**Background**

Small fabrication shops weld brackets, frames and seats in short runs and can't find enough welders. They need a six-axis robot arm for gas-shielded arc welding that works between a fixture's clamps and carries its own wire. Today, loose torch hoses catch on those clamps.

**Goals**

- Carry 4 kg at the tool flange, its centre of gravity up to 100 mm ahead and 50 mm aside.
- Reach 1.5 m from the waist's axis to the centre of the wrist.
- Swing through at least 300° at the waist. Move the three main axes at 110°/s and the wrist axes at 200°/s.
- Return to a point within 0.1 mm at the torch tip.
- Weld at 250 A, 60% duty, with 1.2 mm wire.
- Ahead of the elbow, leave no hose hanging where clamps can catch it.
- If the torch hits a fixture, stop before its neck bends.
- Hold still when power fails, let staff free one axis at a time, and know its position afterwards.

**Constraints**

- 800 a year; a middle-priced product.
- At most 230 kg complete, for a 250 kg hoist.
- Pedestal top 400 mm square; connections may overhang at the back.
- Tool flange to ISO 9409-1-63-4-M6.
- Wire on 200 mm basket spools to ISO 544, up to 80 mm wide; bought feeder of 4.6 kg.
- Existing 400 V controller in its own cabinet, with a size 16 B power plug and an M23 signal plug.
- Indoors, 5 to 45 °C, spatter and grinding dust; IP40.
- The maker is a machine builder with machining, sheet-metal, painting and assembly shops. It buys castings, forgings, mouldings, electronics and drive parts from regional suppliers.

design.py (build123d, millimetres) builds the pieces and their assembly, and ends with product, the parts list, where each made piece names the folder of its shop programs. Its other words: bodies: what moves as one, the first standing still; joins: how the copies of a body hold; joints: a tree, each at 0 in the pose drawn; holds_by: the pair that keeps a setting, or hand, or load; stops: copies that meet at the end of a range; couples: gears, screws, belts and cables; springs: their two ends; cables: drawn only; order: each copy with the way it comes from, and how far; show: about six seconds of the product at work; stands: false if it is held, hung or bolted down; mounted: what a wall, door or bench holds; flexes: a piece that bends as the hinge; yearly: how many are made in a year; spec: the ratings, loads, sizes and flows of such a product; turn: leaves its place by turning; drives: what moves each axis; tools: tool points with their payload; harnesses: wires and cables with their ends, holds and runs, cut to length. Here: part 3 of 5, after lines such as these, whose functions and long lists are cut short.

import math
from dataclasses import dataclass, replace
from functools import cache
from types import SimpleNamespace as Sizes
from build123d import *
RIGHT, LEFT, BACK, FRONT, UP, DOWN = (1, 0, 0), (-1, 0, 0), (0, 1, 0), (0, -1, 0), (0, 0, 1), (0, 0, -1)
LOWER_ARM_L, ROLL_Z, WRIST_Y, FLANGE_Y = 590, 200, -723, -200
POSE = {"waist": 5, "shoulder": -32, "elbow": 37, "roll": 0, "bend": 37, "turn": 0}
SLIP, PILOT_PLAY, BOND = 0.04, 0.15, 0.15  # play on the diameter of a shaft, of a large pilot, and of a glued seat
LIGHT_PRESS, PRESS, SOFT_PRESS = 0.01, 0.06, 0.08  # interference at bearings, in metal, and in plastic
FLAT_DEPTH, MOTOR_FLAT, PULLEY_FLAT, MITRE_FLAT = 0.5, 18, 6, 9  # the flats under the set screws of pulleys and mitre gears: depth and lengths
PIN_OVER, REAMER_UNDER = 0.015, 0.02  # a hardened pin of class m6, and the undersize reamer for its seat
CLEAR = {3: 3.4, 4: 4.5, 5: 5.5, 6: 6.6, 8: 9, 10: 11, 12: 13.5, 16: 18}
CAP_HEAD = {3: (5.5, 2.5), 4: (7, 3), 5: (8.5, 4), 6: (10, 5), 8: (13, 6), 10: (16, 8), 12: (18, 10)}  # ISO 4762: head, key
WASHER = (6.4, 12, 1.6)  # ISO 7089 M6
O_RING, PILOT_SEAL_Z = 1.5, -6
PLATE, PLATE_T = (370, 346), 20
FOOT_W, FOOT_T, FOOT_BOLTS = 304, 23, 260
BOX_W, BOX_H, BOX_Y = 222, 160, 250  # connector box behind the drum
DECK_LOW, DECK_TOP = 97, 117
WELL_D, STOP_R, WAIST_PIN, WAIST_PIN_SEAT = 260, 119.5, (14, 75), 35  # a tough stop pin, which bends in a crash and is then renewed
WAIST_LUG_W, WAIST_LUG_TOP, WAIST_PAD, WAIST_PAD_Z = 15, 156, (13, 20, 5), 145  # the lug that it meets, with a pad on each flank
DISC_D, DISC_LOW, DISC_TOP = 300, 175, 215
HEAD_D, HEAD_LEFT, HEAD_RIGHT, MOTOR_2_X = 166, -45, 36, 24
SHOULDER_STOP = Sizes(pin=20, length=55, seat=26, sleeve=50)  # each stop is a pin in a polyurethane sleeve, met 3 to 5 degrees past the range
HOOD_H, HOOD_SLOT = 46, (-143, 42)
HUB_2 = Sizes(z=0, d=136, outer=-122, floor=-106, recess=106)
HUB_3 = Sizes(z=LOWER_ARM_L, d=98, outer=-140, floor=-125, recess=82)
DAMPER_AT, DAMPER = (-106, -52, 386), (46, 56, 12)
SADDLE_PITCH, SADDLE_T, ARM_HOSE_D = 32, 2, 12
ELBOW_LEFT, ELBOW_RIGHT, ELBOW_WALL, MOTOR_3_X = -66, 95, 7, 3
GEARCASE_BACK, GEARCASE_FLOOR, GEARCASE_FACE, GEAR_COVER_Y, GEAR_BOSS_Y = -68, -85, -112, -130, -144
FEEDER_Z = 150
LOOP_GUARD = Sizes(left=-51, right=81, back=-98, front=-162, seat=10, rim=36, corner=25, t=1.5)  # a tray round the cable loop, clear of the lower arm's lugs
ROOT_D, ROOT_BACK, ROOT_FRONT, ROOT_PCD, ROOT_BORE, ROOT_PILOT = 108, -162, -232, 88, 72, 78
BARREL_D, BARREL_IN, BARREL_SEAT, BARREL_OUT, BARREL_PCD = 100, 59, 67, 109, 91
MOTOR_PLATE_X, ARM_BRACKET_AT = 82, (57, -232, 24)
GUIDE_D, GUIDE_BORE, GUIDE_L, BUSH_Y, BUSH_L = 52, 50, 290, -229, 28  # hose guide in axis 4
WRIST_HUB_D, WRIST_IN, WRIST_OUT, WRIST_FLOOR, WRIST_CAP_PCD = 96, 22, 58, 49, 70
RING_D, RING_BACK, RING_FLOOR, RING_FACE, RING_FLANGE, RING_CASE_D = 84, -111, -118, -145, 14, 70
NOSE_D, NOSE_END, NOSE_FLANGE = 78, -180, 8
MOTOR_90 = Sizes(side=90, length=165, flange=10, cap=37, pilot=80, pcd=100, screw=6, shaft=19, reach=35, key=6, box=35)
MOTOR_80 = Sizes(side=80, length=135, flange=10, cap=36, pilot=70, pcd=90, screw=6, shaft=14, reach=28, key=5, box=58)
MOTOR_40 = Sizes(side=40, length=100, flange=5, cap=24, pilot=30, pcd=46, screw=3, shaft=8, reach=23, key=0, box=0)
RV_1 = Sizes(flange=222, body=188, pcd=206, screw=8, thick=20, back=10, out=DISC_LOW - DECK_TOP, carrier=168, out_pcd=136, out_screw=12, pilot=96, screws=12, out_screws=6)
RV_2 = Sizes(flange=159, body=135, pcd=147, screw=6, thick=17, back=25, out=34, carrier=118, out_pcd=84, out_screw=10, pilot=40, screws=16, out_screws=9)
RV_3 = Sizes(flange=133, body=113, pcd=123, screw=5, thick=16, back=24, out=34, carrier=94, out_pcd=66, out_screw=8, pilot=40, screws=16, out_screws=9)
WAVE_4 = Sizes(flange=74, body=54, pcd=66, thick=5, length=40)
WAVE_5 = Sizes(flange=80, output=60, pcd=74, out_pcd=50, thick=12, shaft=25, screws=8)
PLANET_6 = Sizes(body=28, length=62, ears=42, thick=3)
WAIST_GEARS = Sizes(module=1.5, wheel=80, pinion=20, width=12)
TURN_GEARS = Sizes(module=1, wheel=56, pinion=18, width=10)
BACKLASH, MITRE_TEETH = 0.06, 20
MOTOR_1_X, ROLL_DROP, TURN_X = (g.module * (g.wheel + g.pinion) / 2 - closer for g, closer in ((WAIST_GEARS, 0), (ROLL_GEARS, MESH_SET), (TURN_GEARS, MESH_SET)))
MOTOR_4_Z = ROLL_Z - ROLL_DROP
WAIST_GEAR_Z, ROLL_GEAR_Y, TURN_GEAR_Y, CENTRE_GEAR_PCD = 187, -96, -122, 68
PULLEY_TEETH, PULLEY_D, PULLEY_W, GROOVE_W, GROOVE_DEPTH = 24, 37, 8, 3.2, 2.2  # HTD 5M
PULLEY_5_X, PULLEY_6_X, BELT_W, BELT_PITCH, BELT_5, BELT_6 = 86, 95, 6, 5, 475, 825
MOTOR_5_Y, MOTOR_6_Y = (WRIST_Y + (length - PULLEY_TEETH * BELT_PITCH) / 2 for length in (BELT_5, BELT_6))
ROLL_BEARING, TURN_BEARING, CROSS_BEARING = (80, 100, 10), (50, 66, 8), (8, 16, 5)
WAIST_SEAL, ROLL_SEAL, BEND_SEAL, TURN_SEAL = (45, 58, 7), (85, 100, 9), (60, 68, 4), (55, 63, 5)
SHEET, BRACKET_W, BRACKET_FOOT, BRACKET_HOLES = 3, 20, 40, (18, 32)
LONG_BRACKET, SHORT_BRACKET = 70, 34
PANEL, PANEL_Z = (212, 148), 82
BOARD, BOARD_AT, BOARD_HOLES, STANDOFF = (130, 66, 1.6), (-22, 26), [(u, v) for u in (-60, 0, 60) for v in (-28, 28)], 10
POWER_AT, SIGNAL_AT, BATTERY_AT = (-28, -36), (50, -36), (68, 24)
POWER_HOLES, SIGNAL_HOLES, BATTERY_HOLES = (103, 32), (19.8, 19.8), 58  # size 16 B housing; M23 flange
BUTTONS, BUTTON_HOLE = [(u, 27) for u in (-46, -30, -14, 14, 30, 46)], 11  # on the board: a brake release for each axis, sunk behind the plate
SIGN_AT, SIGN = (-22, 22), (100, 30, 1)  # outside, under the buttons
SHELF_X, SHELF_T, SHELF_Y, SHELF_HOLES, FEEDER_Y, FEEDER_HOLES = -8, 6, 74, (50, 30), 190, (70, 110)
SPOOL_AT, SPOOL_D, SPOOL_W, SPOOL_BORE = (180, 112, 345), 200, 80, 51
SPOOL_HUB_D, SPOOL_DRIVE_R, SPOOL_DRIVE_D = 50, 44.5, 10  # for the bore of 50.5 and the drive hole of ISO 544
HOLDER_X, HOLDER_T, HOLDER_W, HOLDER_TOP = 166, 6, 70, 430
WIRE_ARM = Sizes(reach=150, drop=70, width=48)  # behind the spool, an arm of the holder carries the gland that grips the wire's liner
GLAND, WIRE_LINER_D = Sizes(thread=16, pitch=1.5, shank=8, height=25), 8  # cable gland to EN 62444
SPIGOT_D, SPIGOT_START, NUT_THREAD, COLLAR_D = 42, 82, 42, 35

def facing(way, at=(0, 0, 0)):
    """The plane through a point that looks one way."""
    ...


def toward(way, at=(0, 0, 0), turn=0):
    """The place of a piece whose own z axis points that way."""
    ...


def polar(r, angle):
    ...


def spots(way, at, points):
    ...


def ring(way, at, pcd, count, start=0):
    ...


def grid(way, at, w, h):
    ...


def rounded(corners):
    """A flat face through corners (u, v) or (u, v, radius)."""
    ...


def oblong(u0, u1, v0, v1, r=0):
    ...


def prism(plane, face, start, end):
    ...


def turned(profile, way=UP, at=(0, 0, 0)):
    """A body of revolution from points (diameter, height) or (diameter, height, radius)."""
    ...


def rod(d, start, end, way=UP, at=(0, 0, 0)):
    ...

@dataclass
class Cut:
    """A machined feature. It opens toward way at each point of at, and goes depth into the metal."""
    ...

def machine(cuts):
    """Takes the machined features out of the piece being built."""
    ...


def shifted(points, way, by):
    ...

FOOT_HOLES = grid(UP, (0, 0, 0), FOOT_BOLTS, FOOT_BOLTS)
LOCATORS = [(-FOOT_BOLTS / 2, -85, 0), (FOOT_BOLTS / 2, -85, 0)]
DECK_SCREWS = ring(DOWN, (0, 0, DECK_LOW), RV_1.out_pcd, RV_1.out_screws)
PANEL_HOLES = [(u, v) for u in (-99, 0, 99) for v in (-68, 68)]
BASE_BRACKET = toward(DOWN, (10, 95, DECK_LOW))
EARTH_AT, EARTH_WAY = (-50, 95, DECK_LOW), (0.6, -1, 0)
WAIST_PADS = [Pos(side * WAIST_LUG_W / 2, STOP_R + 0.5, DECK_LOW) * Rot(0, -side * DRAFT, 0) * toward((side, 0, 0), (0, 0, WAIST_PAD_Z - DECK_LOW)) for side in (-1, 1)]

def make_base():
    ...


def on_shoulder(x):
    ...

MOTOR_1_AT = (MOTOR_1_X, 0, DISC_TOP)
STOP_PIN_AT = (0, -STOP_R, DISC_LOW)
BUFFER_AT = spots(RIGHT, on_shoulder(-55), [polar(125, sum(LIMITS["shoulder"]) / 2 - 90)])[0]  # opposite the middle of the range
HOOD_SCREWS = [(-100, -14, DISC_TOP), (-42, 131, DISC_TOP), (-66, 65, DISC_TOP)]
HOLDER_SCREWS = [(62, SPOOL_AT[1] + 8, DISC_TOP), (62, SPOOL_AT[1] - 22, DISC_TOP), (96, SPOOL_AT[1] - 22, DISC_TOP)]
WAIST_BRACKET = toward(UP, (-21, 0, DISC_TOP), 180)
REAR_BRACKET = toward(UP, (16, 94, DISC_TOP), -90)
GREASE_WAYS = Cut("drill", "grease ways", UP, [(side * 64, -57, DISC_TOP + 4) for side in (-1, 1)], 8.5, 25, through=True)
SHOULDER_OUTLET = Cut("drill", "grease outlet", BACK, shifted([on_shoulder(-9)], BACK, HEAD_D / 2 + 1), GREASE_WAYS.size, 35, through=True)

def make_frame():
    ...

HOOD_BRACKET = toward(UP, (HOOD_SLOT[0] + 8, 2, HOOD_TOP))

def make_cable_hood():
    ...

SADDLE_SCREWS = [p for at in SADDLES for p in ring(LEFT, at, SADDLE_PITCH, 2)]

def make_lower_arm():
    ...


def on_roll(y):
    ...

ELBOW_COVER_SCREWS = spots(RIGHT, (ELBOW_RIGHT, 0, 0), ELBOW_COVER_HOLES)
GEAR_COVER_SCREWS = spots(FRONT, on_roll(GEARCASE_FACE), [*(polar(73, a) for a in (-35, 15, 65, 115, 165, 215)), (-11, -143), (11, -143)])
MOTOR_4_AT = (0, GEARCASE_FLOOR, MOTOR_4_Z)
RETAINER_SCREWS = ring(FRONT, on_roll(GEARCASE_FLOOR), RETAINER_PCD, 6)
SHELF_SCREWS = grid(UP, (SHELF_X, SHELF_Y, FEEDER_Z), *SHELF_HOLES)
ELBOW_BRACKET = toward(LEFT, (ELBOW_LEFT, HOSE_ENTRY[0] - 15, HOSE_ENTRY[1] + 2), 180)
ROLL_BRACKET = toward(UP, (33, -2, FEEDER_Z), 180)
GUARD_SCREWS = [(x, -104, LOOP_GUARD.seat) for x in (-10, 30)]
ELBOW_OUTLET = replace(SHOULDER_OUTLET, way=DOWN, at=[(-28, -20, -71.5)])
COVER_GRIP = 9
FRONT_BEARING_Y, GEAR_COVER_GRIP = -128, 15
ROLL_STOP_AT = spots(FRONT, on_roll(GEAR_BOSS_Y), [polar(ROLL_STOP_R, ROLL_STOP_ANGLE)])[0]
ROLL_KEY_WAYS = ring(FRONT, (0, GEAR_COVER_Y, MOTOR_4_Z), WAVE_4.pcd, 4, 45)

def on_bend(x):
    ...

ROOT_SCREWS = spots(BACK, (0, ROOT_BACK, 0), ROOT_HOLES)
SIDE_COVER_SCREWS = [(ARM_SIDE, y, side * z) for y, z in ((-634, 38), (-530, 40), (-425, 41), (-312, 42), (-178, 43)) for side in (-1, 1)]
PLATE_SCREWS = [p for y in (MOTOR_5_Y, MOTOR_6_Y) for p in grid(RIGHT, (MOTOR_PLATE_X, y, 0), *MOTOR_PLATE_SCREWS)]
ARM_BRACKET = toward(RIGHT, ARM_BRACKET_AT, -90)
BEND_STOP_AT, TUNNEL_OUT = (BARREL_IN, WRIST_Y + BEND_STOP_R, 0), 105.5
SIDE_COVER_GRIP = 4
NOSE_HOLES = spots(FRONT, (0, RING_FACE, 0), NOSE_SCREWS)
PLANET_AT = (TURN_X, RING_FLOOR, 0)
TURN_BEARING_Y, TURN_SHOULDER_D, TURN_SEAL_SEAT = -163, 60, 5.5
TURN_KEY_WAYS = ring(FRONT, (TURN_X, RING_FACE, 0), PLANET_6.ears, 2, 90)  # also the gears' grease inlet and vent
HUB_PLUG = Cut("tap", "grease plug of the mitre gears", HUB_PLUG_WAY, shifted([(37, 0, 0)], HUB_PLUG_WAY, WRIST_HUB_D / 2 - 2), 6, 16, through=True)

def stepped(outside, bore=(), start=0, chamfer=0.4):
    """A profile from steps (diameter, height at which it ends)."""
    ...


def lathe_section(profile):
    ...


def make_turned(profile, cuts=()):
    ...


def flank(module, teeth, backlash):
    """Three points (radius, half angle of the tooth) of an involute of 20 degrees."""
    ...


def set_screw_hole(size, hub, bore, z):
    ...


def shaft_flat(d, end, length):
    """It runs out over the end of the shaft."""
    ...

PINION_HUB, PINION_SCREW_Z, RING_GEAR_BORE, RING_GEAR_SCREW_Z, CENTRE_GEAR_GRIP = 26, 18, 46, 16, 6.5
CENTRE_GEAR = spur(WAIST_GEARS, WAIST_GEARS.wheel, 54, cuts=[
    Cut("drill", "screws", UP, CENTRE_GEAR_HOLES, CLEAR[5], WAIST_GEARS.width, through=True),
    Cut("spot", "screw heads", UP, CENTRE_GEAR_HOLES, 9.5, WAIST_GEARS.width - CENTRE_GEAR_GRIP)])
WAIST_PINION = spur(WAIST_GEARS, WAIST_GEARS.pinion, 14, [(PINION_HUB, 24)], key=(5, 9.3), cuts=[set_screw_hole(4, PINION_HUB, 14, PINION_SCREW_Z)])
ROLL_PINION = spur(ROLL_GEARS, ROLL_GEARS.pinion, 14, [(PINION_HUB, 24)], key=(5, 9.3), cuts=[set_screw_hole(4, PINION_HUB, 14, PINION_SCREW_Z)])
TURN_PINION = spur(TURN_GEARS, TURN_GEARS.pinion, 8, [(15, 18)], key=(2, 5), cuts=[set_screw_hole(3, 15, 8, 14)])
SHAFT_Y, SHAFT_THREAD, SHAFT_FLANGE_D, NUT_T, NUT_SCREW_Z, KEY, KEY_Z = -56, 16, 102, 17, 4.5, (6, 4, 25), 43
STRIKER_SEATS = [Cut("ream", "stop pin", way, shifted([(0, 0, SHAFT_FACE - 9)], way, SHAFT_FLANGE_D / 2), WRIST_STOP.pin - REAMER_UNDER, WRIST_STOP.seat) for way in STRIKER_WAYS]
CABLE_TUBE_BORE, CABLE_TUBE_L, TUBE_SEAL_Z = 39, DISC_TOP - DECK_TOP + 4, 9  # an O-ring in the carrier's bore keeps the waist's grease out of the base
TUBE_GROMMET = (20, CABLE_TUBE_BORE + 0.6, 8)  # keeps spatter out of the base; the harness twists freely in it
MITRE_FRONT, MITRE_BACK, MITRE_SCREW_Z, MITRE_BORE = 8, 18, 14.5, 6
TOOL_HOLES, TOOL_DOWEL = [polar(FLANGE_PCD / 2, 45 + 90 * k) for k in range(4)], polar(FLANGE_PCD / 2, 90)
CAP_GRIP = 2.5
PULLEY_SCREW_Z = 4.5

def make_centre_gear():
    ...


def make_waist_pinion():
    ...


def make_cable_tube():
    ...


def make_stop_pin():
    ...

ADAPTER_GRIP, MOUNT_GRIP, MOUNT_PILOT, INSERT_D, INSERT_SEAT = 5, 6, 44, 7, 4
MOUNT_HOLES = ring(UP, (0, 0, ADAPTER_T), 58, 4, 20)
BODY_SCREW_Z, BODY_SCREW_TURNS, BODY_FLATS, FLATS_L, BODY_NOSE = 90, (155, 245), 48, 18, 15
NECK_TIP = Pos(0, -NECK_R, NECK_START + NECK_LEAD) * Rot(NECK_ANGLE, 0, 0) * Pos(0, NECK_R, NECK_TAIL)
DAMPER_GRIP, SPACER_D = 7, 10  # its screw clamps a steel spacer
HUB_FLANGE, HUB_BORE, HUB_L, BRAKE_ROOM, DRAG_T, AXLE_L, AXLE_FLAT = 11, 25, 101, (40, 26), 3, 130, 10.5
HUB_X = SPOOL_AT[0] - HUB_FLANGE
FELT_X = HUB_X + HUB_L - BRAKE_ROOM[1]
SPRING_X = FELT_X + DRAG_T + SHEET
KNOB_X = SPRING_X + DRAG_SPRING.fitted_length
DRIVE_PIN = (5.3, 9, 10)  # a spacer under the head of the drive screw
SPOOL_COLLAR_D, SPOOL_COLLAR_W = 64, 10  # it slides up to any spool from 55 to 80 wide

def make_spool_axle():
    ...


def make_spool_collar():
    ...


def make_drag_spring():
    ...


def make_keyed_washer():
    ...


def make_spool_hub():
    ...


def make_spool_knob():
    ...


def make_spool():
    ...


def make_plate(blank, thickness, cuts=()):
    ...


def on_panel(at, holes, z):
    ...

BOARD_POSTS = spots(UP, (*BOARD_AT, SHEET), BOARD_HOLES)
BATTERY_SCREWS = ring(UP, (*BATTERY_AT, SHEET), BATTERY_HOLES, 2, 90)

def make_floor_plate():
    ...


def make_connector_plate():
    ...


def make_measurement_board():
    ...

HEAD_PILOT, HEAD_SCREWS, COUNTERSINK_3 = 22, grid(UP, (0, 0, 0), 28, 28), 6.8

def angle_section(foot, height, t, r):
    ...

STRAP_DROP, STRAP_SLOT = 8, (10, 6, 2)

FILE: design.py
def make_cable_bracket(height):
    with BuildPart() as bracket:
        extrude(Plane.XZ * angle_section(BRACKET_FOOT, height, SHEET, SHEET), BRACKET_W / 2, both=True)
        with Locations([(x, 0, 0) for x in BRACKET_HOLES]):
            Hole(CLEAR[5] / 2)
        with BuildSketch(Plane.YZ), Locations((0, height - STRAP_DROP)):
            RectangleRounded(*STRAP_SLOT)
        extrude(amount=SHEET, mode=Mode.SUBTRACT)
    return bracket.part


HOLDER = toward(UP, (HOLDER_X, SPOOL_AT[1], DISC_TOP), 180)
HOLDER_FOOT, HOLDER_R = 120, 8
HOLDER_HOLES = [(HOLDER_X - x, SPOOL_AT[1] - y) for x, y, _ in HOLDER_SCREWS]
GLAND_X, GLAND_Z = HOLDER_X - SPOOL_AT[0] - SPOOL_W / 2, SPOOL_AT[2] - WIRE_ARM.drop - DISC_TOP
GLAND_HOLE = Cut("tap", "gland", FRONT, [(GLAND_X, -WIRE_ARM.reach, GLAND_Z)], GLAND.thread, HOLDER_T, through=True)
HOLDER_TAB = HOLDER_T - GLAND_X + WIRE_ARM.width / 2


def make_spool_holder():
    with BuildPart() as holder:
        extrude(Plane.XZ * angle_section(HOLDER_FOOT, HOLDER_TOP - DISC_TOP, HOLDER_T, HOLDER_R), HOLDER_W / 2, both=True)
        fillet(holder.edges().filter_by(Axis.X).group_by(Axis.Z)[-1] + holder.edges().filter_by(Axis.Z).group_by(Axis.X)[-1], 10)
        arm = Plane((HOLDER_T, -WIRE_ARM.reach, GLAND_Z), BACK, UP) * angle_section(WIRE_ARM.reach, HOLDER_TAB, HOLDER_T, HOLDER_R)
        extrude(arm, WIRE_ARM.width / 2, both=True)
        fillet(holder.edges().filter_by(Axis.Y).group_by(Axis.X)[0], 10)
        fillet(holder.edges().filter_by(Axis.X).sort_by_distance((0, -HOLDER_W / 2, GLAND_Z))[:2], HOLDER_T)
        with Locations(HOLDER_HOLES):
            Hole(CLEAR[8] / 2)
        with Locations(facing(RIGHT, (0, 0, SPOOL_AT[2] - DISC_TOP))):
            Hole(CLEAR[12] / 2)
        machine([GLAND_HOLE])
    return holder.part


# ======== Bought motors: the shaft points along z from the flange face

def keyed_shaft(d, start, end, key):
    with BuildPart() as shaft:
        add(turned(stepped([(d, end)], start=start)))
        if key:
            extrude(Plane.YZ * oblong(-key / 2, key / 2, end - 20, end - 2, 2), d / 2 + 2)
    return shaft.part


def motor_section(m, shrink=0):
    with BuildSketch() as outline:
        RectangleRounded(m.side - shrink, m.side - shrink, m.side / 8)
        notch = m.pcd / math.sqrt(8) - m.screw - 0.5
        with GridLocations(2 * notch + m.side, 2 * notch + m.side, 2, 2):
            RectangleRounded(m.side, m.side, m.screw, mode=Mode.SUBTRACT)
        if m.box:
            chamfer([v for v in outline.vertices() if max(abs(v.X), abs(v.Y)) > (m.side - shrink) / 2 - 0.01], 4)
    return outline.face()


POWER_SOCKET_X, RESOLVER_SOCKET_X, BOX_OUT, MOTOR_LID = -13, 14, 16, 6


def make_motor(m):
    with BuildPart() as motor:
        with BuildSketch():
            Rectangle(m.side, m.side)
            Circle(m.side * 2 / 3, mode=Mode.INTERSECT)
            with PolarLocations(m.pcd / 2, 4, 45):
                Circle(CLEAR[m.screw] / 2, mode=Mode.SUBTRACT)
        extrude(amount=-m.flange)
        add(rod(m.pilot, 0, 3))
        add(prism(Plane.XY, motor_section(m, 5 * bool(m.box)), 1 - m.length, -m.flange))
        for start, top in ((0, MOTOR_LID), (MOTOR_LID + bool(m.box), m.cap)):  # end cap, with the seam of its lid
            add(prism(Plane.XY, motor_section(m), start - m.length, top - m.length))
        if m.box:  # connection box with an M17 power socket and an M12 resolver socket
            add(prism(Plane.XY, oblong(-28, 28, m.side / 2 - 2, m.side / 2 + 29, 6), -m.length, m.box - m.length))
            for x, d in ((POWER_SOCKET_X, 17), (RESOLVER_SOCKET_X, 12)):
                add(rod(d, m.box - m.length, m.box - m.length + 4, UP, (x, m.side / 2 + BOX_OUT, 0)))
        add(rod(0.7 * m.side, 4 - m.length, -0.55 * m.length), mode=Mode.SUBTRACT)
        add(rod(0.45 * m.side + 1, -0.55 * m.length, -m.flange - 2), mode=Mode.SUBTRACT)
        add(rod(m.shaft + 2.1, -m.flange - 2, 3), mode=Mode.SUBTRACT)
        if m.box:
            add(o_ring_groove(m.pilot + 3, -0.8 * O_RING, 0), mode=Mode.SUBTRACT)
    return motor.part


def make_rotor(m):
    with BuildPart() as rotor:
        revolve(lathe_section(stepped([(m.shaft, 1 - 0.55 * m.length), (0.45 * m.side, -m.flange - 2.1), (m.shaft + 2, 4)], start=6 - m.length)), Axis.Z)
        add(keyed_shaft(m.shaft, 0, m.reach, m.key))
        if m.key:
            add(rod(5, m.reach - 18, m.reach), mode=Mode.SUBTRACT)
    return rotor.part


def make_brake(m):
    return make_turned(stepped([(0.7 * m.side, -0.62 * m.length), (0.55 * m.side, -0.6 * m.length), (0.66 * m.side, -0.57 * m.length)],
                               [(m.shaft + 1, -0.57 * m.length)], start=-0.78 * m.length))


def make_resolver(m):
    return make_turned(stepped([(0.5 * m.side, 20 - m.length), (0.7 * m.side, 24 - m.length)], [(m.shaft + 1, 24 - m.length)], start=7 - m.length))


ANGLE_HEAD, ANGLE_DROP, ANGLE_SOCKETS = 24, 12, [(52, 25, -24), (52, 25, -10)]


def make_angle_motor():
    m = MOTOR_40
    with BuildPart() as motor:
        extrude(oblong(-21, ANGLE_HEAD, -m.side / 2, m.side / 2, 3), -m.side / 2 - ANGLE_DROP)
        add(rod(HEAD_PILOT, 0, 2.5))
        extrude(Plane.YZ.offset(ANGLE_HEAD - 1) * oblong(-m.side / 2, m.side / 2, -m.side / 2 - ANGLE_DROP, m.side / 2 - ANGLE_DROP, 6), m.length)
        extrude(Plane.YZ.offset(ANGLE_SOCKETS[0][0]) * oblong(12, 30, -31, -2, 1), -20)  # socket block
        add(rod(m.shaft + 0.1, -24, 2.5), mode=Mode.SUBTRACT)
        add([rod(3, -7, 0, UP, at) for at in HEAD_SCREWS], mode=Mode.SUBTRACT)
    return motor.part


def make_angle_shaft():
    m = MOTOR_40
    return make_turned(stepped([(m.shaft, m.reach)], start=-23.9), [shaft_flat(m.shaft, m.reach, MOTOR_FLAT)])


# ======== Bought reducers: the output points along z from the face that the case is bolted by

def o_ring_groove(bore, z0, z1):
    return rod(bore + 3 * O_RING, z0, z1) - rod(bore, z0, z1)


def pilot_groove(d):
    """Its O-ring is squeezed by a fifth in a bore of d."""
    ends = PILOT_SEAL_Z - 0.75 * O_RING, PILOT_SEAL_Z + 0.75 * O_RING
    return rod(d + 1, *ends) - rod(d - 1.6 * O_RING, *ends)


def make_reducer_case(rv):
    with BuildPart() as case:
        revolve(lathe_section(stepped([(rv.body - PILOT_PLAY, 0), (rv.flange, rv.thick), (rv.body, rv.out - 3)],
                                      [(rv.carrier + 0.1, 0), (rv.carrier + 8.1, rv.out - 12), (rv.carrier + 0.1, rv.out - 3)], start=-rv.back)), Axis.Z)
        with PolarLocations(rv.pcd / 2, rv.screws, 180 / rv.screws):
            Hole(CLEAR[rv.screw] / 2)
        add(pilot_groove(rv.body), mode=Mode.SUBTRACT)
    return case.part


def make_reducer_carrier(rv, bore):
    with BuildPart() as carrier:
        revolve(lathe_section(stepped([(rv.carrier, 0.05), (rv.carrier + 8, rv.out - 12.05), (rv.carrier, rv.out), (rv.pilot, rv.out + 4)], bore, start=-rv.back)), Axis.Z)
        add([rod(rv.out_screw, -22, 0, UP, at) for at in carrier_holes(rv)], mode=Mode.SUBTRACT)
        add(o_ring_groove(rv.pilot + 4, rv.out - 0.8 * O_RING, rv.out), mode=Mode.SUBTRACT)
    return carrier.part


def carrier_holes(rv):
    return ring(UP, (0, 0, rv.out), rv.out_pcd, rv.out_screws)


INPUT_STEM = 54


def make_input_gear(m):
    """The reducer's own input gear, drawn from the motor's face."""
    with BuildPart() as gear:
        revolve(lathe_section(stepped([(30, m.reach + 6), (18, m.reach + INPUT_STEM)], [(m.shaft, m.reach), (CLEAR[5], m.reach + INPUT_STEM)], start=6)), Axis.Z)
        extrude(oblong(0, m.shaft / 2 + 2.3, -m.key / 2, m.key / 2), m.reach, mode=Mode.SUBTRACT)
    return gear.part


def make_tapped(profile, holes, size, depth):
    with BuildPart() as piece:
        revolve(lathe_section(profile), Axis.Z)
        add([rod(size, min(0, -depth), max(0, -depth), UP, at) for at in holes], mode=Mode.SUBTRACT)
    return piece.part


WAIST_INPUT = stepped([(88, -20.1), (80, 0), (CENTRE_GEAR.bore, 6)], [(47, 6)], start=-36)
WAIST_INPUT_HOLES = ring(UP, (0, 0, 0), CENTRE_GEAR_PCD, 6)
WAVE_4_HOLES = ring(UP, (0, 0, -WAVE_4.length), MOTOR_40.pcd, 4, 45)
WAVE_5_FACE = BARREL_SEAT + WAVE_5.thick
WAVE_5_CASE = stepped([(WAVE_5.flange, WAVE_5_FACE), (50, PULLEY_5_X - 2)], [(WAVE_5.output + 0.1, 75), (30, PULLEY_5_X - 2)], start=BARREL_SEAT)
WAVE_5_OUTPUT = stepped([(WAVE_5.output, 74.9)], [(30, 74.9)], start=WRIST_OUT - 2)
WAVE_5_HOLES = ring(UP, (0, 0, WRIST_OUT - 2), WAVE_5.out_pcd, WAVE_5.screws, 22.5)
WAVE_5_END = PULLEY_5_X + PULLEY_W
WAVE_GENERATOR = stepped([(WAVE_5.shaft, 60), (29.9, PULLEY_5_X - 2), (WAVE_5.shaft + 3, PULLEY_5_X - 1), (WAVE_5.shaft, WAVE_5_END)],
                         [(CROSS_BEARING[1] - LIGHT_PRESS, WRIST_OUT + CROSS_BEARING[2]), (14, WAVE_5_END - CROSS_BEARING[2]), (CROSS_BEARING[1] - LIGHT_PRESS, WAVE_5_END)],
                         start=WRIST_OUT, chamfer=0.2)  # the two bearings in it have the wide clearance MC5
WAVE_GENERATOR_CUTS = [shaft_flat(WAVE_5.shaft, WAVE_5_END, PULLEY_FLAT)]


def make_roll_reducer():
    with BuildPart() as case:
        revolve(lathe_section(stepped([(WAVE_4.body, 0), (WAVE_4.flange, WAVE_4.thick)], [(MOTOR_40.pilot, -28), (44.1, 2), (24.1, WAVE_4.thick)], start=-WAVE_4.length)), Axis.Z)
        with PolarLocations(WAVE_4.pcd / 2, 4, 45):
            Hole(CLEAR[4] / 2)
        add([rod(3, 0, 9, UP, at) for at in WAVE_4_HOLES], mode=Mode.SUBTRACT)
        add(o_ring_groove(WAVE_4.body + 1, 0, 0.8 * O_RING), mode=Mode.SUBTRACT)
        add(rod(6, 0, WAVE_4.body, RIGHT, (0, 0, GENERATOR_SCREW_Z)), mode=Mode.SUBTRACT)  # way for the key
    return case.part


def make_roll_flexspline():
    seat = GEARCASE_FLOOR - ROLL_GEAR_Y
    with BuildPart() as output:
        revolve(lathe_section(stepped([(44, 1.9), (24, seat)], [(42, -8), (0, seat)], start=-27.9)), Axis.Z)
        add(keyed_shaft(ROLL_PINION.bore, 0, seat + ROLL_PINION.length, ROLL_PINION.key[0]))
    return output.part


GENERATOR_HUB, GENERATOR_SCREW_Z = 16, -32
ROLL_GENERATOR = stepped([(GENERATOR_HUB, -26), (41.9, -17)], [(MOTOR_40.shaft, -17)], start=4 - WAVE_4.length)
ROLL_GENERATOR_CUTS = [set_screw_hole(4, GENERATOR_HUB, MOTOR_40.shaft, GENERATOR_SCREW_Z)]
PLANET_OUTPUT = stepped([(22, -2), (10, RING_FLOOR - TURN_GEAR_Y), (TURN_PINION.bore, 21)], start=-30)
PLANET_INPUT = stepped([(MITRE_BORE, RING_FLOOR + MITRE_BACK), (8, -44), (22, -30.5)], start=RING_FLOOR + MITRE_FRONT, chamfer=0.3)
PLANET_INPUT_CUTS = [shaft_flat(MITRE_BORE, RING_FLOOR + MITRE_FRONT, MITRE_FLAT)]


def make_turn_output():
    width, top = TURN_PINION.key
    with BuildPart() as output:
        revolve(lathe_section(PLANET_OUTPUT), Axis.Z)
        extrude(Plane.YZ * oblong(-width / 2, width / 2, 6, 20, 0.9), top - 0.2)
    return output.part


def make_turn_reducer():
    with BuildPart() as case:
        revolve(lathe_section(stepped([(20, -PLANET_6.length), (PLANET_6.body, PLANET_6.thick)], [(8.1, -44.1), (22.1, -1.9), (10.1, PLANET_6.thick)], start=RING_FLOOR + 30)), Axis.Z)
        with BuildSketch():
            RectangleRounded(12, PLANET_6.ears + 7, 5)
            Circle(5.05, mode=Mode.SUBTRACT)
            with GridLocations(0, PLANET_6.ears, 1, 2):
                Circle(CLEAR[3] / 2, mode=Mode.SUBTRACT)
        extrude(amount=PLANET_6.thick)
    return case.part


def make_mitre_gear():
    """Module 1, with the apex of its pitch cone at the origin."""
    r, virtual, near = MITRE_TEETH / 2, MITRE_TEETH * math.sqrt(2), 0.72
    back_cone = Plane((0, 0, 2 * r), x_dir=(1, 0, -1), z_dir=(1, 0, 1))
    side = [polar(*p) for p in flank(1, virtual, 2 * BACKLASH)]
    side = [(side[0][0] - 0.8, side[0][1]), *side]
    heel = [back_cone.from_local_coords(p) for p in side + [(u, -v) for u, v in side[::-1]]]
    tooth = Solid.make_loft([Wire.make_polygon(heel), Wire.make_polygon([p * near for p in heel])], ruled=True)
    d, z = 2 * (r - 0.9), r + 0.9
    with BuildPart() as gear:
        revolve(lathe_section([(d * near, z * near), (d, z), (d, z + 0.6), (16, z + 1), (16, MITRE_BACK), (MITRE_BORE, MITRE_BACK), (MITRE_BORE, z * near)]), Axis.Z)
        with PolarLocations(0, MITRE_TEETH):
            add(tooth)
        machine([set_screw_hole(3, 16, MITRE_BORE, MITRE_SCREW_Z)])
    return gear.part


def make_belt(length):
    span = (length - PULLEY_TEETH * BELT_PITCH) / 2
    with BuildPart() as belt:
        with BuildSketch(), Locations((span / 2, 0)):
            SlotCenterToCenter(span, PULLEY_D + 3.4)
            SlotCenterToCenter(span, PULLEY_D, mode=Mode.SUBTRACT)
            with GridLocations(BELT_PITCH, PULLEY_D - 1, int((span - 30) / BELT_PITCH), 2):  # teeth on the free spans only
                Circle(1.5)
        extrude(amount=BELT_W)
    return belt.part


# ======== Other bought parts

def make_ring(bore, outside, width):
    return make_turned([(outside, 0), (outside, width), (bore, width), (bore, 0)])


def make_inner_race(bore, outside, width):
    return make_turned(stepped([(bore + (outside - bore) / 3, width)], [(bore, width)], chamfer=0.3))


def make_outer_race(bore, outside, width):
    """With its cage and shields, which reach to the inner race."""
    inner, lip = bore + (outside - bore) / 3 + 0.1, outside - (outside - bore) / 3
    return make_turned([(outside, 0), (outside, width), (lip, width), (lip, width - 0.3), (inner, width - 0.3), (inner, 0.3), (lip, 0.3), (lip, 0)])


def make_lip_seal(bore, outside, width):
    third = (outside - bore) / 3
    return make_turned([(outside, 0), (outside, width), (outside - third, width), (outside - third, width / 3), (bore + third, width / 3),
                        (bore + third, width), (bore, width), (bore, width - 1), (bore + 1, 0)])

def make_o_ring(bore):
    with BuildPart() as o_ring:
        Torus((bore + O_RING) / 2, O_RING / 2)
    return o_ring.part


def hex_socket(across, z, depth):
    return prism(Plane.XY, rounded([polar(across / math.sqrt(3), 60 * k) for k in range(6)]), z - depth, z)


@cache
def make_screw(name):
    standard, size = name.split()
    d, length = map(int, size[1:].split("x"))
    with BuildPart() as screw:
        revolve(lathe_section([(0, -length), (0.8 * d, -length), (d, 0.1 * d - length), (d, 0), (0, 0)]), Axis.Z)
        if standard == "ISO4762":
            add(turned(stepped([(CAP_HEAD[d][0], d)], chamfer=0.2)))
            add(hex_socket(CAP_HEAD[d][1], d, 0.55 * d), mode=Mode.SUBTRACT)
        elif standard == "ISO4017":
            add(hex_socket(1.5 * d, 10, 10))
        else:
            if standard == "ISO10642":
                revolve(lathe_section([(0, -0.62 * d), (d, -0.62 * d), (2.24 * d, 0), (0, 0)]), Axis.Z)
            add(hex_socket(d / 2, 0, d / 2), mode=Mode.SUBTRACT)
    return screw.part


def make_dowel(d, length):
    return make_turned(stepped([(d, length)], chamfer=0.6))


def make_buffer_pin(stop):
    return make_turned(stepped([(stop.pin + PIN_OVER, stop.length - stop.seat)], start=-stop.seat, chamfer=0.6))


def make_buffer(stop):
    return make_ring(stop.pin - 0.4, stop.sleeve, stop.length - stop.seat)


def make_plug():
    with BuildPart() as plug:
        revolve(lathe_section(stepped([(10, 0), (14, 3)], start=-8)), Axis.Z)
        add(hex_socket(5, 3, 5), mode=Mode.SUBTRACT)
    return plug.part


def make_grommet(hole):
    """Split, to go round a finished harness."""
    bore, lip = hole - 3, hole + 1.4  # without the membrane that closes round the cable
    return make_turned([(bore, -9), (hole - 1, -9), (lip, -7.4), (hole, -7.4), (hole, 0), (hole + 4, 0), (hole + 3, 1.5), (bore + 2, 1.5), (bore, 0)])


def make_gland():
    with BuildPart() as gland:
        revolve(lathe_section([(10, -GLAND.shank), (GLAND.thread, -GLAND.shank), (GLAND.thread, 3.5), (15.2, 3.5), (15.2, 5.5), (21.2, 5.5), (21.2, 19),
                               (15.2, GLAND.height), (WIRE_LINER_D, GLAND.height), (WIRE_LINER_D, 19), (10, 19)]), Axis.Z)
        add(make_nut(10, 19, 3.5))
    return gland.part


def make_button_cap():
    """Its diaphragm lies sunk in a guard rim, over a switch on the board."""
    hole, reach = BUTTON_HOLE, STANDOFF - 5.4
    return make_turned([(0, 1), (8.5, 1), (10, -2), (hole + 3, -2), (hole + 3, 0), (hole, 0), (hole, SHEET), (hole + 1.4, SHEET), (hole - 0.5, SHEET + 1.5),
                        (8.5, SHEET + 1.5), (8.5, 2), (4, 2), (4, reach), (0, reach)])


def make_saddle():
    r, half = ARM_HOSE_D / 2, SADDLE_PITCH / 2 + 6
    with BuildPart() as saddle:
        side = [(r, ARM_HOSE_D, r - 0.1), (r, 0), (half, 0), (half, SADDLE_T), (r + SADDLE_T, SADDLE_T), (r + SADDLE_T, ARM_HOSE_D + SADDLE_T, r + SADDLE_T - 0.1)]
        extrude(Plane.XZ * rounded(side + [(-p[0], *p[1:]) for p in side[::-1]]), 10, both=True)
        with GridLocations(SADDLE_PITCH, 0, 2, 1):
            Hole(CLEAR[6] / 2)
    return saddle.part


SOCKET_DEPTH = 22


def make_power_socket():
    with BuildPart() as socket:
        with BuildSketch():
            RectangleRounded(POWER_HOLES[0] + 10, POWER_HOLES[1] + 11, 4)
            with GridLocations(*POWER_HOLES, 2, 2):
                Circle(CLEAR[4] / 2, mode=Mode.SUBTRACT)
        extrude(amount=-5)
        extrude(oblong(-46, 46, -21, 21, 5), -28)
        extrude(oblong(-40, 40, -17, 17, 3), SOCKET_DEPTH)
        with BuildSketch(Plane.XY.offset(-28)):
            RectangleRounded(86, 36, 3)
            with GridLocations(7, 7, 10, 4):
                Rectangle(1.6, 1.6, mode=Mode.SUBTRACT)
        extrude(amount=12, mode=Mode.SUBTRACT)
    return socket.part


def make_signal_socket():
    with BuildPart() as socket:
        with BuildSketch():
            RectangleRounded(26, 26, 3)
            with GridLocations(*SIGNAL_HOLES, 2, 2):
                Circle(1.6, mode=Mode.SUBTRACT)
        extrude(amount=-3)
        revolve(lathe_section(stepped([(22, -1), (19.6, SOCKET_DEPTH)], [(18, -8), (0, SOCKET_DEPTH)], start=-20)), Axis.Z)
    return socket.part


def make_nut(d, across, height):
    with BuildPart() as nut:
        with BuildSketch():
            RegularPolygon(across / 2, 6, major_radius=False)
            Circle(d / 2, mode=Mode.SUBTRACT)
        extrude(amount=height)
    return nut.part


def make_battery():
    with BuildPart() as battery:
        with BuildSketch():
            RectangleRounded(20, BATTERY_HOLES + 8, 3)
            with GridLocations(0, BATTERY_HOLES, 1, 2):
                Circle(CLEAR[3] / 2, mode=Mode.SUBTRACT)
        extrude(amount=3)
        extrude(oblong(-15, 15, -25, 25, 4), 19)
    return battery.part


FEEDER_OUTLET, FEEDER_INLET = (-SHELF_X, -105, ROLL_Z - FEEDER_Z - SHELF_T), (22, 96, 8)


def make_feeder():
    with BuildPart() as feeder:
        with BuildSketch():
            RectangleRounded(92, 150, 10)
        extrude(amount=100)
        fillet(feeder.faces().sort_by(Axis.Z)[-1].edges(), 8)
        add(rod(42, 0, 32, BACK, FEEDER_OUTLET))
        add(rod(14, 0, 200, BACK, FEEDER_OUTLET))
        add(turned(stepped([(62, 58), (40, 66)], chamfer=3), LEFT, (-44, 10, 33)))  # gearmotor
        add(prism(Plane.XY, oblong(4, 42, 70, 116, 8), FEEDER_INLET[2], 34))  # terminal of the hose pack
        with BuildSketch(Plane.YZ.offset(46)), Locations((0, FEEDER_OUTLET[2])), GridLocations(52, 32, 2, 2):
            Circle(15)  # feed rolls
        extrude(amount=12)
        with Locations((28, 0, 106)), GridLocations(0, 80, 1, 2):
            Cylinder(9, 16)  # pressure knobs
        add([rod(6, 0, 12, UP, at) for at in grid(UP, (0, 0, 0), *FEEDER_HOLES)], mode=Mode.SUBTRACT)
    return feeder.part



FRAME = Pos(0, 0, PLATE_T)
BASE = FRAME * Rot(0, 0, -POSE["waist"])
LOWER = FRAME * Pos(on_shoulder(0)) * Rot(POSE["shoulder"], 0, 0)
HOUSING = LOWER * Pos(0, 0, LOWER_ARM_L) * Rot(POSE["elbow"], 0, 0)
UPPER = HOUSING * Pos(on_roll(0)) * Rot(0, -POSE["roll"], 0)
WRIST = UPPER * Pos(on_bend(0)) * Rot(POSE["bend"], 0, 0)
TOOL = WRIST * toward(FRONT, (0, FLANGE_Y, 0), POSE["turn"])
NECK_END = TOOL * NECK_TIP

AT_PANEL = BASE * toward(FRONT, (0, BOX_Y + SHEET, PANEL_Z))
AT_RV_1 = FRAME * toward(DOWN, (0, 0, DISC_LOW))
AT_RV_2 = FRAME * toward(LEFT, on_shoulder(HEAD_LEFT))
AT_RV_3 = HOUSING * toward(LEFT, (ELBOW_LEFT, 0, 0))
AT_CARRIER_1 = BASE * toward(DOWN, (0, 0, DISC_LOW))
AT_CARRIER_2 = LOWER * toward(LEFT, (HEAD_LEFT, 0, 0))
AT_CARRIER_3 = LOWER * toward(LEFT, (ELBOW_LEFT, 0, LOWER_ARM_L))
AT_CABLE_TUBE = BASE * Pos(0, 0, DECK_TOP - 5)
AT_CENTRE_GEAR = FRAME * toward(UP, (0, 0, WAIST_GEAR_Z), 180 / WAIST_GEARS.wheel)
AT_WAIST_PINION = FRAME * toward(UP, (MOTOR_1_X, 0, WAIST_GEAR_Z))
AT_MOTOR_1 = FRAME * toward(DOWN, MOTOR_1_AT, -90)
AT_MOTOR_2 = FRAME * toward(LEFT, on_shoulder(MOTOR_2_X))
AT_MOTOR_3 = HOUSING * toward(LEFT, (MOTOR_3_X, 0, 0), -90)
AT_WAVE_4 = HOUSING * toward(FRONT, MOTOR_4_AT)
AT_MOTOR_4 = AT_WAVE_4 * Pos(0, 0, -WAVE_4.length)
AT_GENERATOR = AT_WAVE_4 * Rot(0, 0, -90)
AT_ROLL_PINION = HOUSING * toward(FRONT, (0, ROLL_GEAR_Y, MOTOR_4_Z))
AT_SHAFT = UPPER * toward(FRONT, (0, SHAFT_Y, 0))
AT_LOCKNUT = AT_SHAFT * Pos(0, 0, 2)
AT_BUSH = UPPER * toward(BACK, (0, BUSH_Y, 0), 90)
AT_ROLL_BEARINGS = [UPPER * toward(BACK, (0, y, 0)) for y in (FRONT_BEARING_Y, GEARCASE_FLOOR)]
AT_WRIST_MOTORS = [UPPER * toward(RIGHT, (MOTOR_PLATE_X, y, 0)) for y in (MOTOR_5_Y, MOTOR_6_Y)]
AT_BARREL = UPPER * toward(RIGHT, on_bend(0))
AT_CROSS_BEARINGS = [AT_BARREL * Pos(0, 0, x) for x in (WRIST_OUT, WAVE_5_END - CROSS_BEARING[2])]
AT_CROSS_SHAFT = WRIST * toward(RIGHT, turn=180 / MITRE_TEETH)
AT_PULLEYS = [*(UPPER * toward(LEFT, (x + PULLEY_W + 0.4, y, 0)) for x, y in ((PULLEY_5_X, MOTOR_5_Y), (PULLEY_6_X, MOTOR_6_Y))), AT_CROSS_SHAFT * Pos(0, 0, PULLEY_6_X)]
AT_BEND_PULLEY = AT_BARREL * Pos(0, 0, PULLEY_5_X)
AT_MITRES = [AT_CROSS_SHAFT * Pos(0, 0, TURN_X), WRIST * toward(FRONT, (TURN_X, 0, 0))]
AT_PLANET = WRIST * toward(FRONT, PLANET_AT)
AT_TURN_PINION = WRIST * toward(FRONT, (TURN_X, TURN_GEAR_Y, 0))
AT_RING_GEAR = WRIST * toward(FRONT, (0, TURN_GEAR_Y, 0), 180 / TURN_GEARS.wheel)
AT_TURN_BEARING = WRIST * toward(FRONT, (0, TURN_BEARING_Y, 0))
AT_DAMPER = LOWER * toward(FRONT, DAMPER_AT)
AT_RETAINER = HOUSING * toward(FRONT, on_roll(GEARCASE_FLOOR))
AT_LINER = WRIST * toward(FRONT, (0, RING_FLOOR, 0))
AT_WRIST_STOPS = [HOUSING * toward(FRONT, ROLL_STOP_AT), UPPER * toward(LEFT, BEND_STOP_AT)]
AT_STRIKERS = [AT_SHAFT * toward(seat.way, seat.at[0]) for seat in STRIKER_SEATS]
AT_FEEDER = HOUSING * Pos(SHELF_X, FEEDER_Y, FEEDER_Z + SHELF_T)
AT_SPOOL = FRAME * toward(RIGHT, (0, *SPOOL_AT[1:]))
AT_GLAND = FRAME * HOLDER * toward(FRONT, GLAND_HOLE.at[0])
LONG_BRACKETS = [BASE * BASE_BRACKET, FRAME * WAIST_BRACKET, FRAME * REAR_BRACKET, HOUSING * ROLL_BRACKET]
SHORT_BRACKETS = [FRAME * HOOD_BRACKET, HOUSING * ELBOW_BRACKET, UPPER * ARM_BRACKET]
SEAL_Z = 0.4 * O_RING


# ======== Screws: each set has its standard, the body that it moves with, and the places of its heads
# Cap screws are of class 12.9. Every screw goes in with thread locker, and the faces of gear cover, wrist cap and nose get flange sealant; neither is drawn

def heads(link, way, points, grip=0):
    return [link * toward(way, at) for at in shifted(points, way, grip)]


def case_heads(place, rv):
    return heads(place, UP, ring(UP, (0, 0, rv.thick), rv.pcd, rv.screws, 180 / rv.screws))


def motor_heads(place, m):
    return heads(place, DOWN, ring(UP, (0, 0, -m.flange), m.pcd, 4, 45))


def hub_heads(hub, rv):
    return heads(LOWER, LEFT, ring(LEFT, (hub.floor, 0, hub.z), rv.out_pcd, rv.out_screws))


def bracket_heads(*places):
    return [place * Pos(x, 0, SHEET) for place in places for x in BRACKET_HOLES]


def set_screw(size, length, body, place, bore, z, flat=0):
    return f"ISO4026 M{size}x{length}", body, heads(place, BACK, [(0, bore / 2 - flat, z)], length)


SCREWS = {
    "foot": ("ISO4017 M16x45", "base", heads(BASE, UP, FOOT_HOLES, FOOT_T + 3)),
    "deck": ("ISO4762 M12x40", "base", heads(BASE, DOWN, DECK_SCREWS)),
    "base bracket": ("ISO4762 M5x10", "base", bracket_heads(LONG_BRACKETS[0])),
    "earth": ("ISO4762 M5x10", "base", heads(BASE, DOWN, [EARTH_AT], 1)),
    "panel": ("ISO4762 M5x10", "base", heads(AT_PANEL, DOWN, spots(UP, (0, 0, 0), PANEL_HOLES))),
    "power socket": ("ISO4762 M4x12", "base", heads(AT_PANEL, DOWN, on_panel(POWER_AT, POWER_HOLES, -5))),
    "signal socket": ("ISO4762 M3x6", "base", heads(AT_PANEL, DOWN, on_panel(SIGNAL_AT, SIGNAL_HOLES, -3))),
    "board": ("ISO4762 M3x6", "base", heads(AT_PANEL, UP, BOARD_POSTS, STANDOFF - SHEET + BOARD[2])),
    "battery": ("ISO4762 M3x6", "base", heads(AT_PANEL, UP, BATTERY_SCREWS, 3)),
    "centre gear": ("ISO4762 M5x16", "centre gear", heads(AT_CENTRE_GEAR, UP, WAIST_INPUT_HOLES, CENTRE_GEAR_GRIP)),
    "waist case": ("ISO4762 M8x35", "frame", case_heads(AT_RV_1, RV_1)),
    "waist pinion": set_screw(4, 6, "waist rotor", AT_WAIST_PINION, WAIST_PINION.bore, PINION_SCREW_Z),
    "waist grease": ("ISO4026 M10x10", "frame", heads(FRAME, UP, GREASE_WAYS.at, -0.5)),
    "waist motor": ("ISO4762 M6x16", "frame", motor_heads(AT_MOTOR_1, MOTOR_80)),
    "hood": ("ISO4762 M5x45", "frame", heads(FRAME, UP, HOOD_SCREWS, HOOD_H - 8)),
    "frame brackets": ("ISO4762 M5x10", "frame", bracket_heads(*LONG_BRACKETS[1:3], SHORT_BRACKETS[0])),
    "spool holder": ("ISO4762 M8x16", "frame", heads(FRAME, UP, HOLDER_SCREWS, HOLDER_T)),
    "spool axle": ("ISO4762 M12x25", "frame", heads(AT_SPOOL, DOWN, [(0, 0, HOLDER_X)], HOLDER_T)),
    "spool drive": ("ISO4762 M5x20", "spool", heads(AT_SPOOL, UP, [(SPOOL_DRIVE_R, 0, SPOOL_AT[0])], DRIVE_PIN[2])),
    "spool collar": set_screw(5, 6, "spool", AT_SPOOL, SPOOL_HUB_D, SPOOL_AT[0] + SPOOL_W + SPOOL_COLLAR_W / 2),
    "shoulder case": ("ISO4762 M6x30", "frame", case_heads(AT_RV_2, RV_2)),
    "shoulder grease": ("ISO4026 M10x10", "frame", heads(FRAME, BACK, SHOULDER_OUTLET.at, -0.5)),
    "shoulder motor": ("ISO4762 M6x20", "frame", motor_heads(AT_MOTOR_2, MOTOR_90)),
    "shoulder input": ("ISO4762 M5x70", "shoulder rotor", heads(AT_MOTOR_2, UP, [(0, 0, MOTOR_90.reach)], INPUT_STEM)),
    "shoulder hub": ("ISO4762 M10x45", "lower arm", hub_heads(HUB_2, RV_2)),
    "damper": ("ISO4762 M6x16", "lower arm", heads(AT_DAMPER, UP, [(0, 0, DAMPER_GRIP)], WASHER[2])),
    "saddles": ("ISO4762 M6x12", "lower arm", heads(LOWER, LEFT, SADDLE_SCREWS, SADDLE_T)),
    "elbow hub": ("ISO4762 M8x40", "lower arm", hub_heads(HUB_3, RV_3)),
    "elbow case": ("ISO4762 M5x30", "elbow housing", case_heads(AT_RV_3, RV_3)),
    "elbow grease": ("ISO4026 M10x10", "elbow housing", heads(HOUSING, DOWN, ELBOW_OUTLET.at, -0.5)),
    "elbow motor": ("ISO4762 M6x20", "elbow housing", motor_heads(AT_MOTOR_3, MOTOR_80)),
    "elbow input": ("ISO4762 M5x70", "elbow rotor", heads(AT_MOTOR_3, UP, [(0, 0, MOTOR_80.reach)], INPUT_STEM)),
    "elbow cover": ("ISO4762 M5x20", "elbow housing", heads(HOUSING, RIGHT, ELBOW_COVER_SCREWS, COVER_GRIP)),
    "loop guard": ("ISO4762 M5x10", "elbow housing", heads(HOUSING, DOWN, GUARD_SCREWS, LOOP_GUARD.t)),
    "elbow bracket": ("ISO4762 M5x10", "elbow housing", bracket_heads(SHORT_BRACKETS[1])),
    "roll bracket": ("ISO4762 M5x10", "elbow housing", bracket_heads(LONG_BRACKETS[3])),
    "shelf": ("ISO4762 M6x16", "elbow housing", heads(HOUSING, UP, SHELF_SCREWS, SHELF_T)),
    "feeder": ("ISO4762 M6x16", "elbow housing", heads(AT_FEEDER, DOWN, grid(UP, (0, 0, 0), *FEEDER_HOLES), SHELF_T)),
    "roll motor": ("ISO4762 M3x10", "elbow housing", motor_heads(AT_MOTOR_4, MOTOR_40)),
    "roll generator": set_screw(4, 4, "roll rotor", AT_GENERATOR, MOTOR_40.shaft, GENERATOR_SCREW_Z),
    "locknut": set_screw(4, 6, "upper arm", AT_LOCKNUT, ROLL_BEARING[0], NUT_SCREW_Z),  # without the brass pad under its tip
    "guide bush": set_screw(6, 16, "upper arm", AT_BUSH, ROOT_BORE - 2 * SLIP, BUSH_L / 2),
    "roll pinion": set_screw(4, 6, "roll pinion", AT_ROLL_PINION, ROLL_PINION.bore, PINION_SCREW_Z),
    "roll reducer": ("ISO4762 M4x12", "elbow housing", heads(AT_WAVE_4, UP, ring(UP, (0, 0, WAVE_4.thick), WAVE_4.pcd, 4, 45))),
    "retainer": ("ISO4762 M4x10", "elbow housing", heads(HOUSING, FRONT, RETAINER_SCREWS, SHEET)),
    "roll plugs": ("ISO4026 M5x6", "elbow housing", heads(HOUSING, FRONT, ROLL_KEY_WAYS)),
    "gear cover": ("ISO4762 M5x25", "elbow housing", heads(HOUSING, FRONT, GEAR_COVER_SCREWS, GEAR_COVER_GRIP)),
    "root": ("ISO4762 M6x80", "upper arm", heads(UPPER, FRONT, ROOT_SCREWS, ROOT_BACK - ROOT_FRONT)),
    "arm bracket": ("ISO4762 M5x10", "upper arm", bracket_heads(SHORT_BRACKETS[2])),
    "bend motor": ("ISO10642 M3x8", "upper arm", heads(AT_WRIST_MOTORS[0], UP, HEAD_SCREWS, SHEET)),
    "turn motor": ("ISO10642 M3x8", "upper arm", heads(AT_WRIST_MOTORS[1], UP, HEAD_SCREWS, SHEET)),
    "motor plates": ("ISO4762 M4x10", "upper arm", heads(UPPER, RIGHT, PLATE_SCREWS, SHEET)),
    "bend motor pulley": set_screw(3, 10, "bend rotor", AT_PULLEYS[0], MOTOR_40.shaft, PULLEY_SCREW_Z, FLAT_DEPTH),
    "turn motor pulley": set_screw(3, 10, "turn rotor", AT_PULLEYS[1], MOTOR_40.shaft, PULLEY_SCREW_Z, FLAT_DEPTH),
    "cross pulley": set_screw(3, 10, "cross shaft", AT_PULLEYS[2], CROSS_BEARING[0], PULLEY_SCREW_Z, FLAT_DEPTH),
    "bend pulley": set_screw(3, 4, "wave generator", AT_BEND_PULLEY, WAVE_5.shaft, PULLEY_SCREW_Z, FLAT_DEPTH),
    "cross mitre": set_screw(3, 4, "cross shaft", AT_MITRES[0], MITRE_BORE, MITRE_SCREW_Z, FLAT_DEPTH),
    "input mitre": set_screw(3, 4, "turn input", AT_MITRES[1], MITRE_BORE, MITRE_SCREW_Z, FLAT_DEPTH),
    "turn pinion": set_screw(3, 4, "turn pinion", AT_TURN_PINION, TURN_PINION.bore, 14),
    "ring gear": set_screw(3, 4, "tool", AT_RING_GEAR, RING_GEAR_BORE + PRESS, RING_GEAR_SCREW_Z),
    "bend reducer": ("ISO4762 M3x20", "upper arm", heads(AT_BARREL, UP, ring(UP, (0, 0, WAVE_5_FACE), WAVE_5.pcd, WAVE_5.screws))),
    "bend cap": ("ISO4762 M3x10", "upper arm", heads(AT_BARREL, UP, ring(UP, (0, 0, BARREL_OUT), BARREL_PCD, 4, 45), CAP_GRIP)),
    "side cover": ("ISO4762 M4x12", "upper arm", heads(UPPER, RIGHT, SIDE_COVER_SCREWS, SIDE_COVER_GRIP)),
    "wrist body": ("ISO4762 M4x16", "wrist", heads(WRIST, LEFT, ring(LEFT, (WRIST_FLOOR, 0, 0), WAVE_5.out_pcd, WAVE_5.screws, 22.5))),
    "wrist cap": ("ISO4762 M3x10", "wrist", heads(WRIST, LEFT, ring(LEFT, (WRIST_IN, 0, 0), WRIST_CAP_PCD, 4, 45), CAP_GRIP)),
    "turn reducer": ("ISO4762 M3x10", "wrist", heads(AT_PLANET, UP, ring(UP, (0, 0, PLANET_6.thick), PLANET_6.ears, 2, 90))),
    "nose": ("ISO4762 M4x16", "wrist", heads(WRIST, FRONT, NOSE_HOLES, NOSE_FLANGE)),
    "turn plugs": ("ISO4026 M4x6", "wrist", heads(WRIST, FRONT, TURN_KEY_WAYS, NOSE_FLANGE)),
    "hub plug": ("ISO4026 M6x16", "wrist", heads(WRIST, HUB_PLUG.way, HUB_PLUG.at, 3)),
    "adapter": ("ISO4762 M6x16", "tool", heads(TOOL, UP, spots(UP, (0, 0, ADAPTER_GRIP), TOOL_HOLES), WASHER[2])),
    "mount": ("ISO4762 M5x16", "tool", heads(TOOL, UP, MOUNT_HOLES, MOUNT_GRIP)),
    **{f"torch body {k}": set_screw(6, 12, "torch", TOOL * Rot(0, 0, turn), SPIGOT_D - SLIP, BODY_SCREW_Z) for k, turn in enumerate(BODY_SCREW_TURNS, 1)},
}
SCREW_KINDS = {"ISO4762": "Cap screw", "ISO4017": "Hex bolt", "ISO4026": "Set screw", "ISO10642": "Countersunk screw"}


def screws(standard):
    return [place * make_screw(standard) for kind, _, places in SCREWS.values() if kind == standard for place in places]


def copies(piece, places):
    return [place * piece for place in places]


if __name__ == "__main__":
    motors_80, rotors_80 = [AT_MOTOR_1, AT_MOTOR_3], [FRAME * toward(DOWN, MOTOR_1_AT), AT_MOTOR_3]
    assembly = Compound(children=[
        BASE * Pos(0, 0, -PLATE_T) * make_floor_plate(),  # Floor plate-1
        BASE * make_base(),  # Base-1
        *copies(make_dowel(10, 24), heads(BASE, UP, LOCATORS, -12)),  # Locator
        *copies(make_ring(17, 30, 3), heads(BASE, UP, FOOT_HOLES, FOOT_T)),  # Foot washer
        *copies(make_plate(oblong(-WAIST_PAD[0] / 2, WAIST_PAD[0] / 2, -WAIST_PAD[1] / 2, WAIST_PAD[1] / 2, 2), WAIST_PAD[2]), [BASE * at for at in WAIST_PADS]),  # Waist pad
        AT_PANEL * make_connector_plate(),  # Connector plate-1
        AT_PANEL * Pos(POWER_AT) * make_power_socket(),  # Power socket-1
        *copies(make_nut(4, 7, 3.2), heads(AT_PANEL, UP, on_panel(POWER_AT, POWER_HOLES, SHEET))),  # Socket nut
        AT_PANEL * Pos(SIGNAL_AT) * make_signal_socket(),  # Signal socket-1
        *copies(make_ring(3, 4.2, STANDOFF), heads(AT_PANEL, UP, BOARD_POSTS, -SHEET)),  # Standoff
        *copies(make_button_cap(), heads(AT_PANEL, UP, spots(UP, (*BOARD_AT, 0), BUTTONS))),  # Button cap
        AT_PANEL * Pos(*BOARD_AT, STANDOFF) * make_measurement_board(),  # Measurement board-1
        AT_PANEL * Pos(*BATTERY_AT, SHEET) * make_battery(),  # Battery-1
        AT_PANEL * Pos(*SIGN_AT, -SIGN[2]) * make_plate(oblong(-SIGN[0] / 2, SIGN[0] / 2, -SIGN[1] / 2, SIGN[1] / 2, 2), SIGN[2]),  # Release sign-1
        *copies(make_cable_bracket(LONG_BRACKET), LONG_BRACKETS),  # Long cable bracket
        *copies(make_cable_bracket(SHORT_BRACKET), SHORT_BRACKETS),  # Short cable bracket

        AT_RV_1 * make_reducer_case(RV_1),  # Waist reducer case-1
        AT_CARRIER_1 * make_reducer_carrier(RV_1, [(80.1, 8), (88.1, 24.1), (WAIST_SEAL[0], RV_1.out + 2), (53, RV_1.out + 4)]),  # Waist reducer carrier-1
        AT_CENTRE_GEAR * make_tapped(WAIST_INPUT, WAIST_INPUT_HOLES, 5, 12),  # Waist reducer input-1
        AT_CENTRE_GEAR * make_centre_gear(),  # Centre gear-1
        AT_WAIST_PINION * make_waist_pinion(),  # Waist pinion-1
        AT_CABLE_TUBE * make_cable_tube(),  # Cable tube-1
        AT_CABLE_TUBE * Pos(0, 0, TUBE_SEAL_Z) * make_o_ring(WAIST_SEAL[0] - 3),  # Tube O-ring-1
        BASE * toward(DOWN, (0, 0, DISC_TOP - 2)) * make_ring(*TUBE_GROMMET),  # Tube grommet-1
        AT_RV_1 * Pos(0, 0, PILOT_SEAL_Z) * make_o_ring(RV_1.body - 3),  # Waist O-ring-1
        FRAME * toward(DOWN, (0, 0, DISC_TOP - 2)) * make_lip_seal(*WAIST_SEAL),  # Waist seal-1
        FRAME * make_frame(),  # Frame-1
        FRAME * toward(DOWN, STOP_PIN_AT) * Pos(0, 0, -WAIST_PIN_SEAT) * make_stop_pin(),  # Stop pin-1
        *copies(make_motor(MOTOR_80), motors_80),  # Motor 750 W stator
        *copies(make_rotor(MOTOR_80), rotors_80),  # Motor 750 W rotor
        *copies(make_brake(MOTOR_80), motors_80),  # Motor 750 W brake
        *copies(make_resolver(MOTOR_80), motors_80),  # Motor 750 W resolver
        *copies(Pos(0, 0, -SEAL_Z) * make_o_ring(MOTOR_80.pilot + 3), motors_80),  # Motor O-ring
        FRAME * make_cable_hood(),  # Cable hood-1
        FRAME * HOLDER * make_spool_holder(),  # Spool holder-1
        AT_GLAND * make_gland(),  # Wire gland-1
        AT_SPOOL * Pos(0, 0, HOLDER_X) * make_spool_axle(),  # Spool axle-1
        AT_SPOOL * Pos(0, 0, HUB_X) * make_spool_hub(),  # Spool hub-1
        AT_SPOOL * Pos(0, 0, SPOOL_AT[0]) * make_spool(),  # Wire spool-1
        AT_SPOOL * Pos(SPOOL_DRIVE_R, 0, SPOOL_AT[0]) * make_ring(*DRIVE_PIN),  # Drive spacer-1
        AT_SPOOL * Pos(0, 0, SPOOL_AT[0] + SPOOL_W) * make_spool_collar(),  # Spool collar-1
        AT_SPOOL * Pos(0, 0, FELT_X) * make_ring(HUB_BORE, BRAKE_ROOM[0] - 2, DRAG_T),  # Drag washer-1
        AT_SPOOL * Pos(0, 0, FELT_X + DRAG_T) * make_keyed_washer(),  # Keyed washer-1
        AT_SPOOL * Pos(0, 0, SPRING_X) * make_drag_spring(),  # Drag spring-1
        AT_SPOOL * Pos(0, 0, KNOB_X) * make_spool_knob(),  # Spool knob-1

        AT_RV_2 * make_reducer_case(RV_2),  # Shoulder reducer case-1
        AT_CARRIER_2 * make_reducer_carrier(RV_2, [(19, RV_2.out + 4)]),  # Shoulder reducer carrier-1
        AT_MOTOR_2 * make_input_gear(MOTOR_90),  # Shoulder input gear-1
        AT_RV_2 * Pos(0, 0, PILOT_SEAL_Z) * make_o_ring(RV_2.body - 3),  # Shoulder O-ring-1
        AT_MOTOR_2 * make_motor(MOTOR_90),  # Shoulder motor stator-1
        AT_MOTOR_2 * make_rotor(MOTOR_90),  # Shoulder motor rotor-1
        AT_MOTOR_2 * make_brake(MOTOR_90),  # Shoulder motor brake-1
        AT_MOTOR_2 * make_resolver(MOTOR_90),  # Shoulder motor resolver-1
        AT_MOTOR_2 * Pos(0, 0, -SEAL_Z) * make_o_ring(MOTOR_90.pilot + 3),  # Shoulder motor O-ring-1
        FRAME * toward(LEFT, BUFFER_AT) * make_buffer_pin(SHOULDER_STOP),  # Buffer pin-1
        FRAME * toward(LEFT, BUFFER_AT) * make_buffer(SHOULDER_STOP),  # Shoulder buffer-1
        LOWER * make_lower_arm(),  # Lower arm-1
        *copies(make_o_ring(RV_2.pilot + 4), [at * Pos(0, 0, RV_2.out - SEAL_Z) for at in (AT_CARRIER_2, AT_CARRIER_3)]),  # Hub O-ring
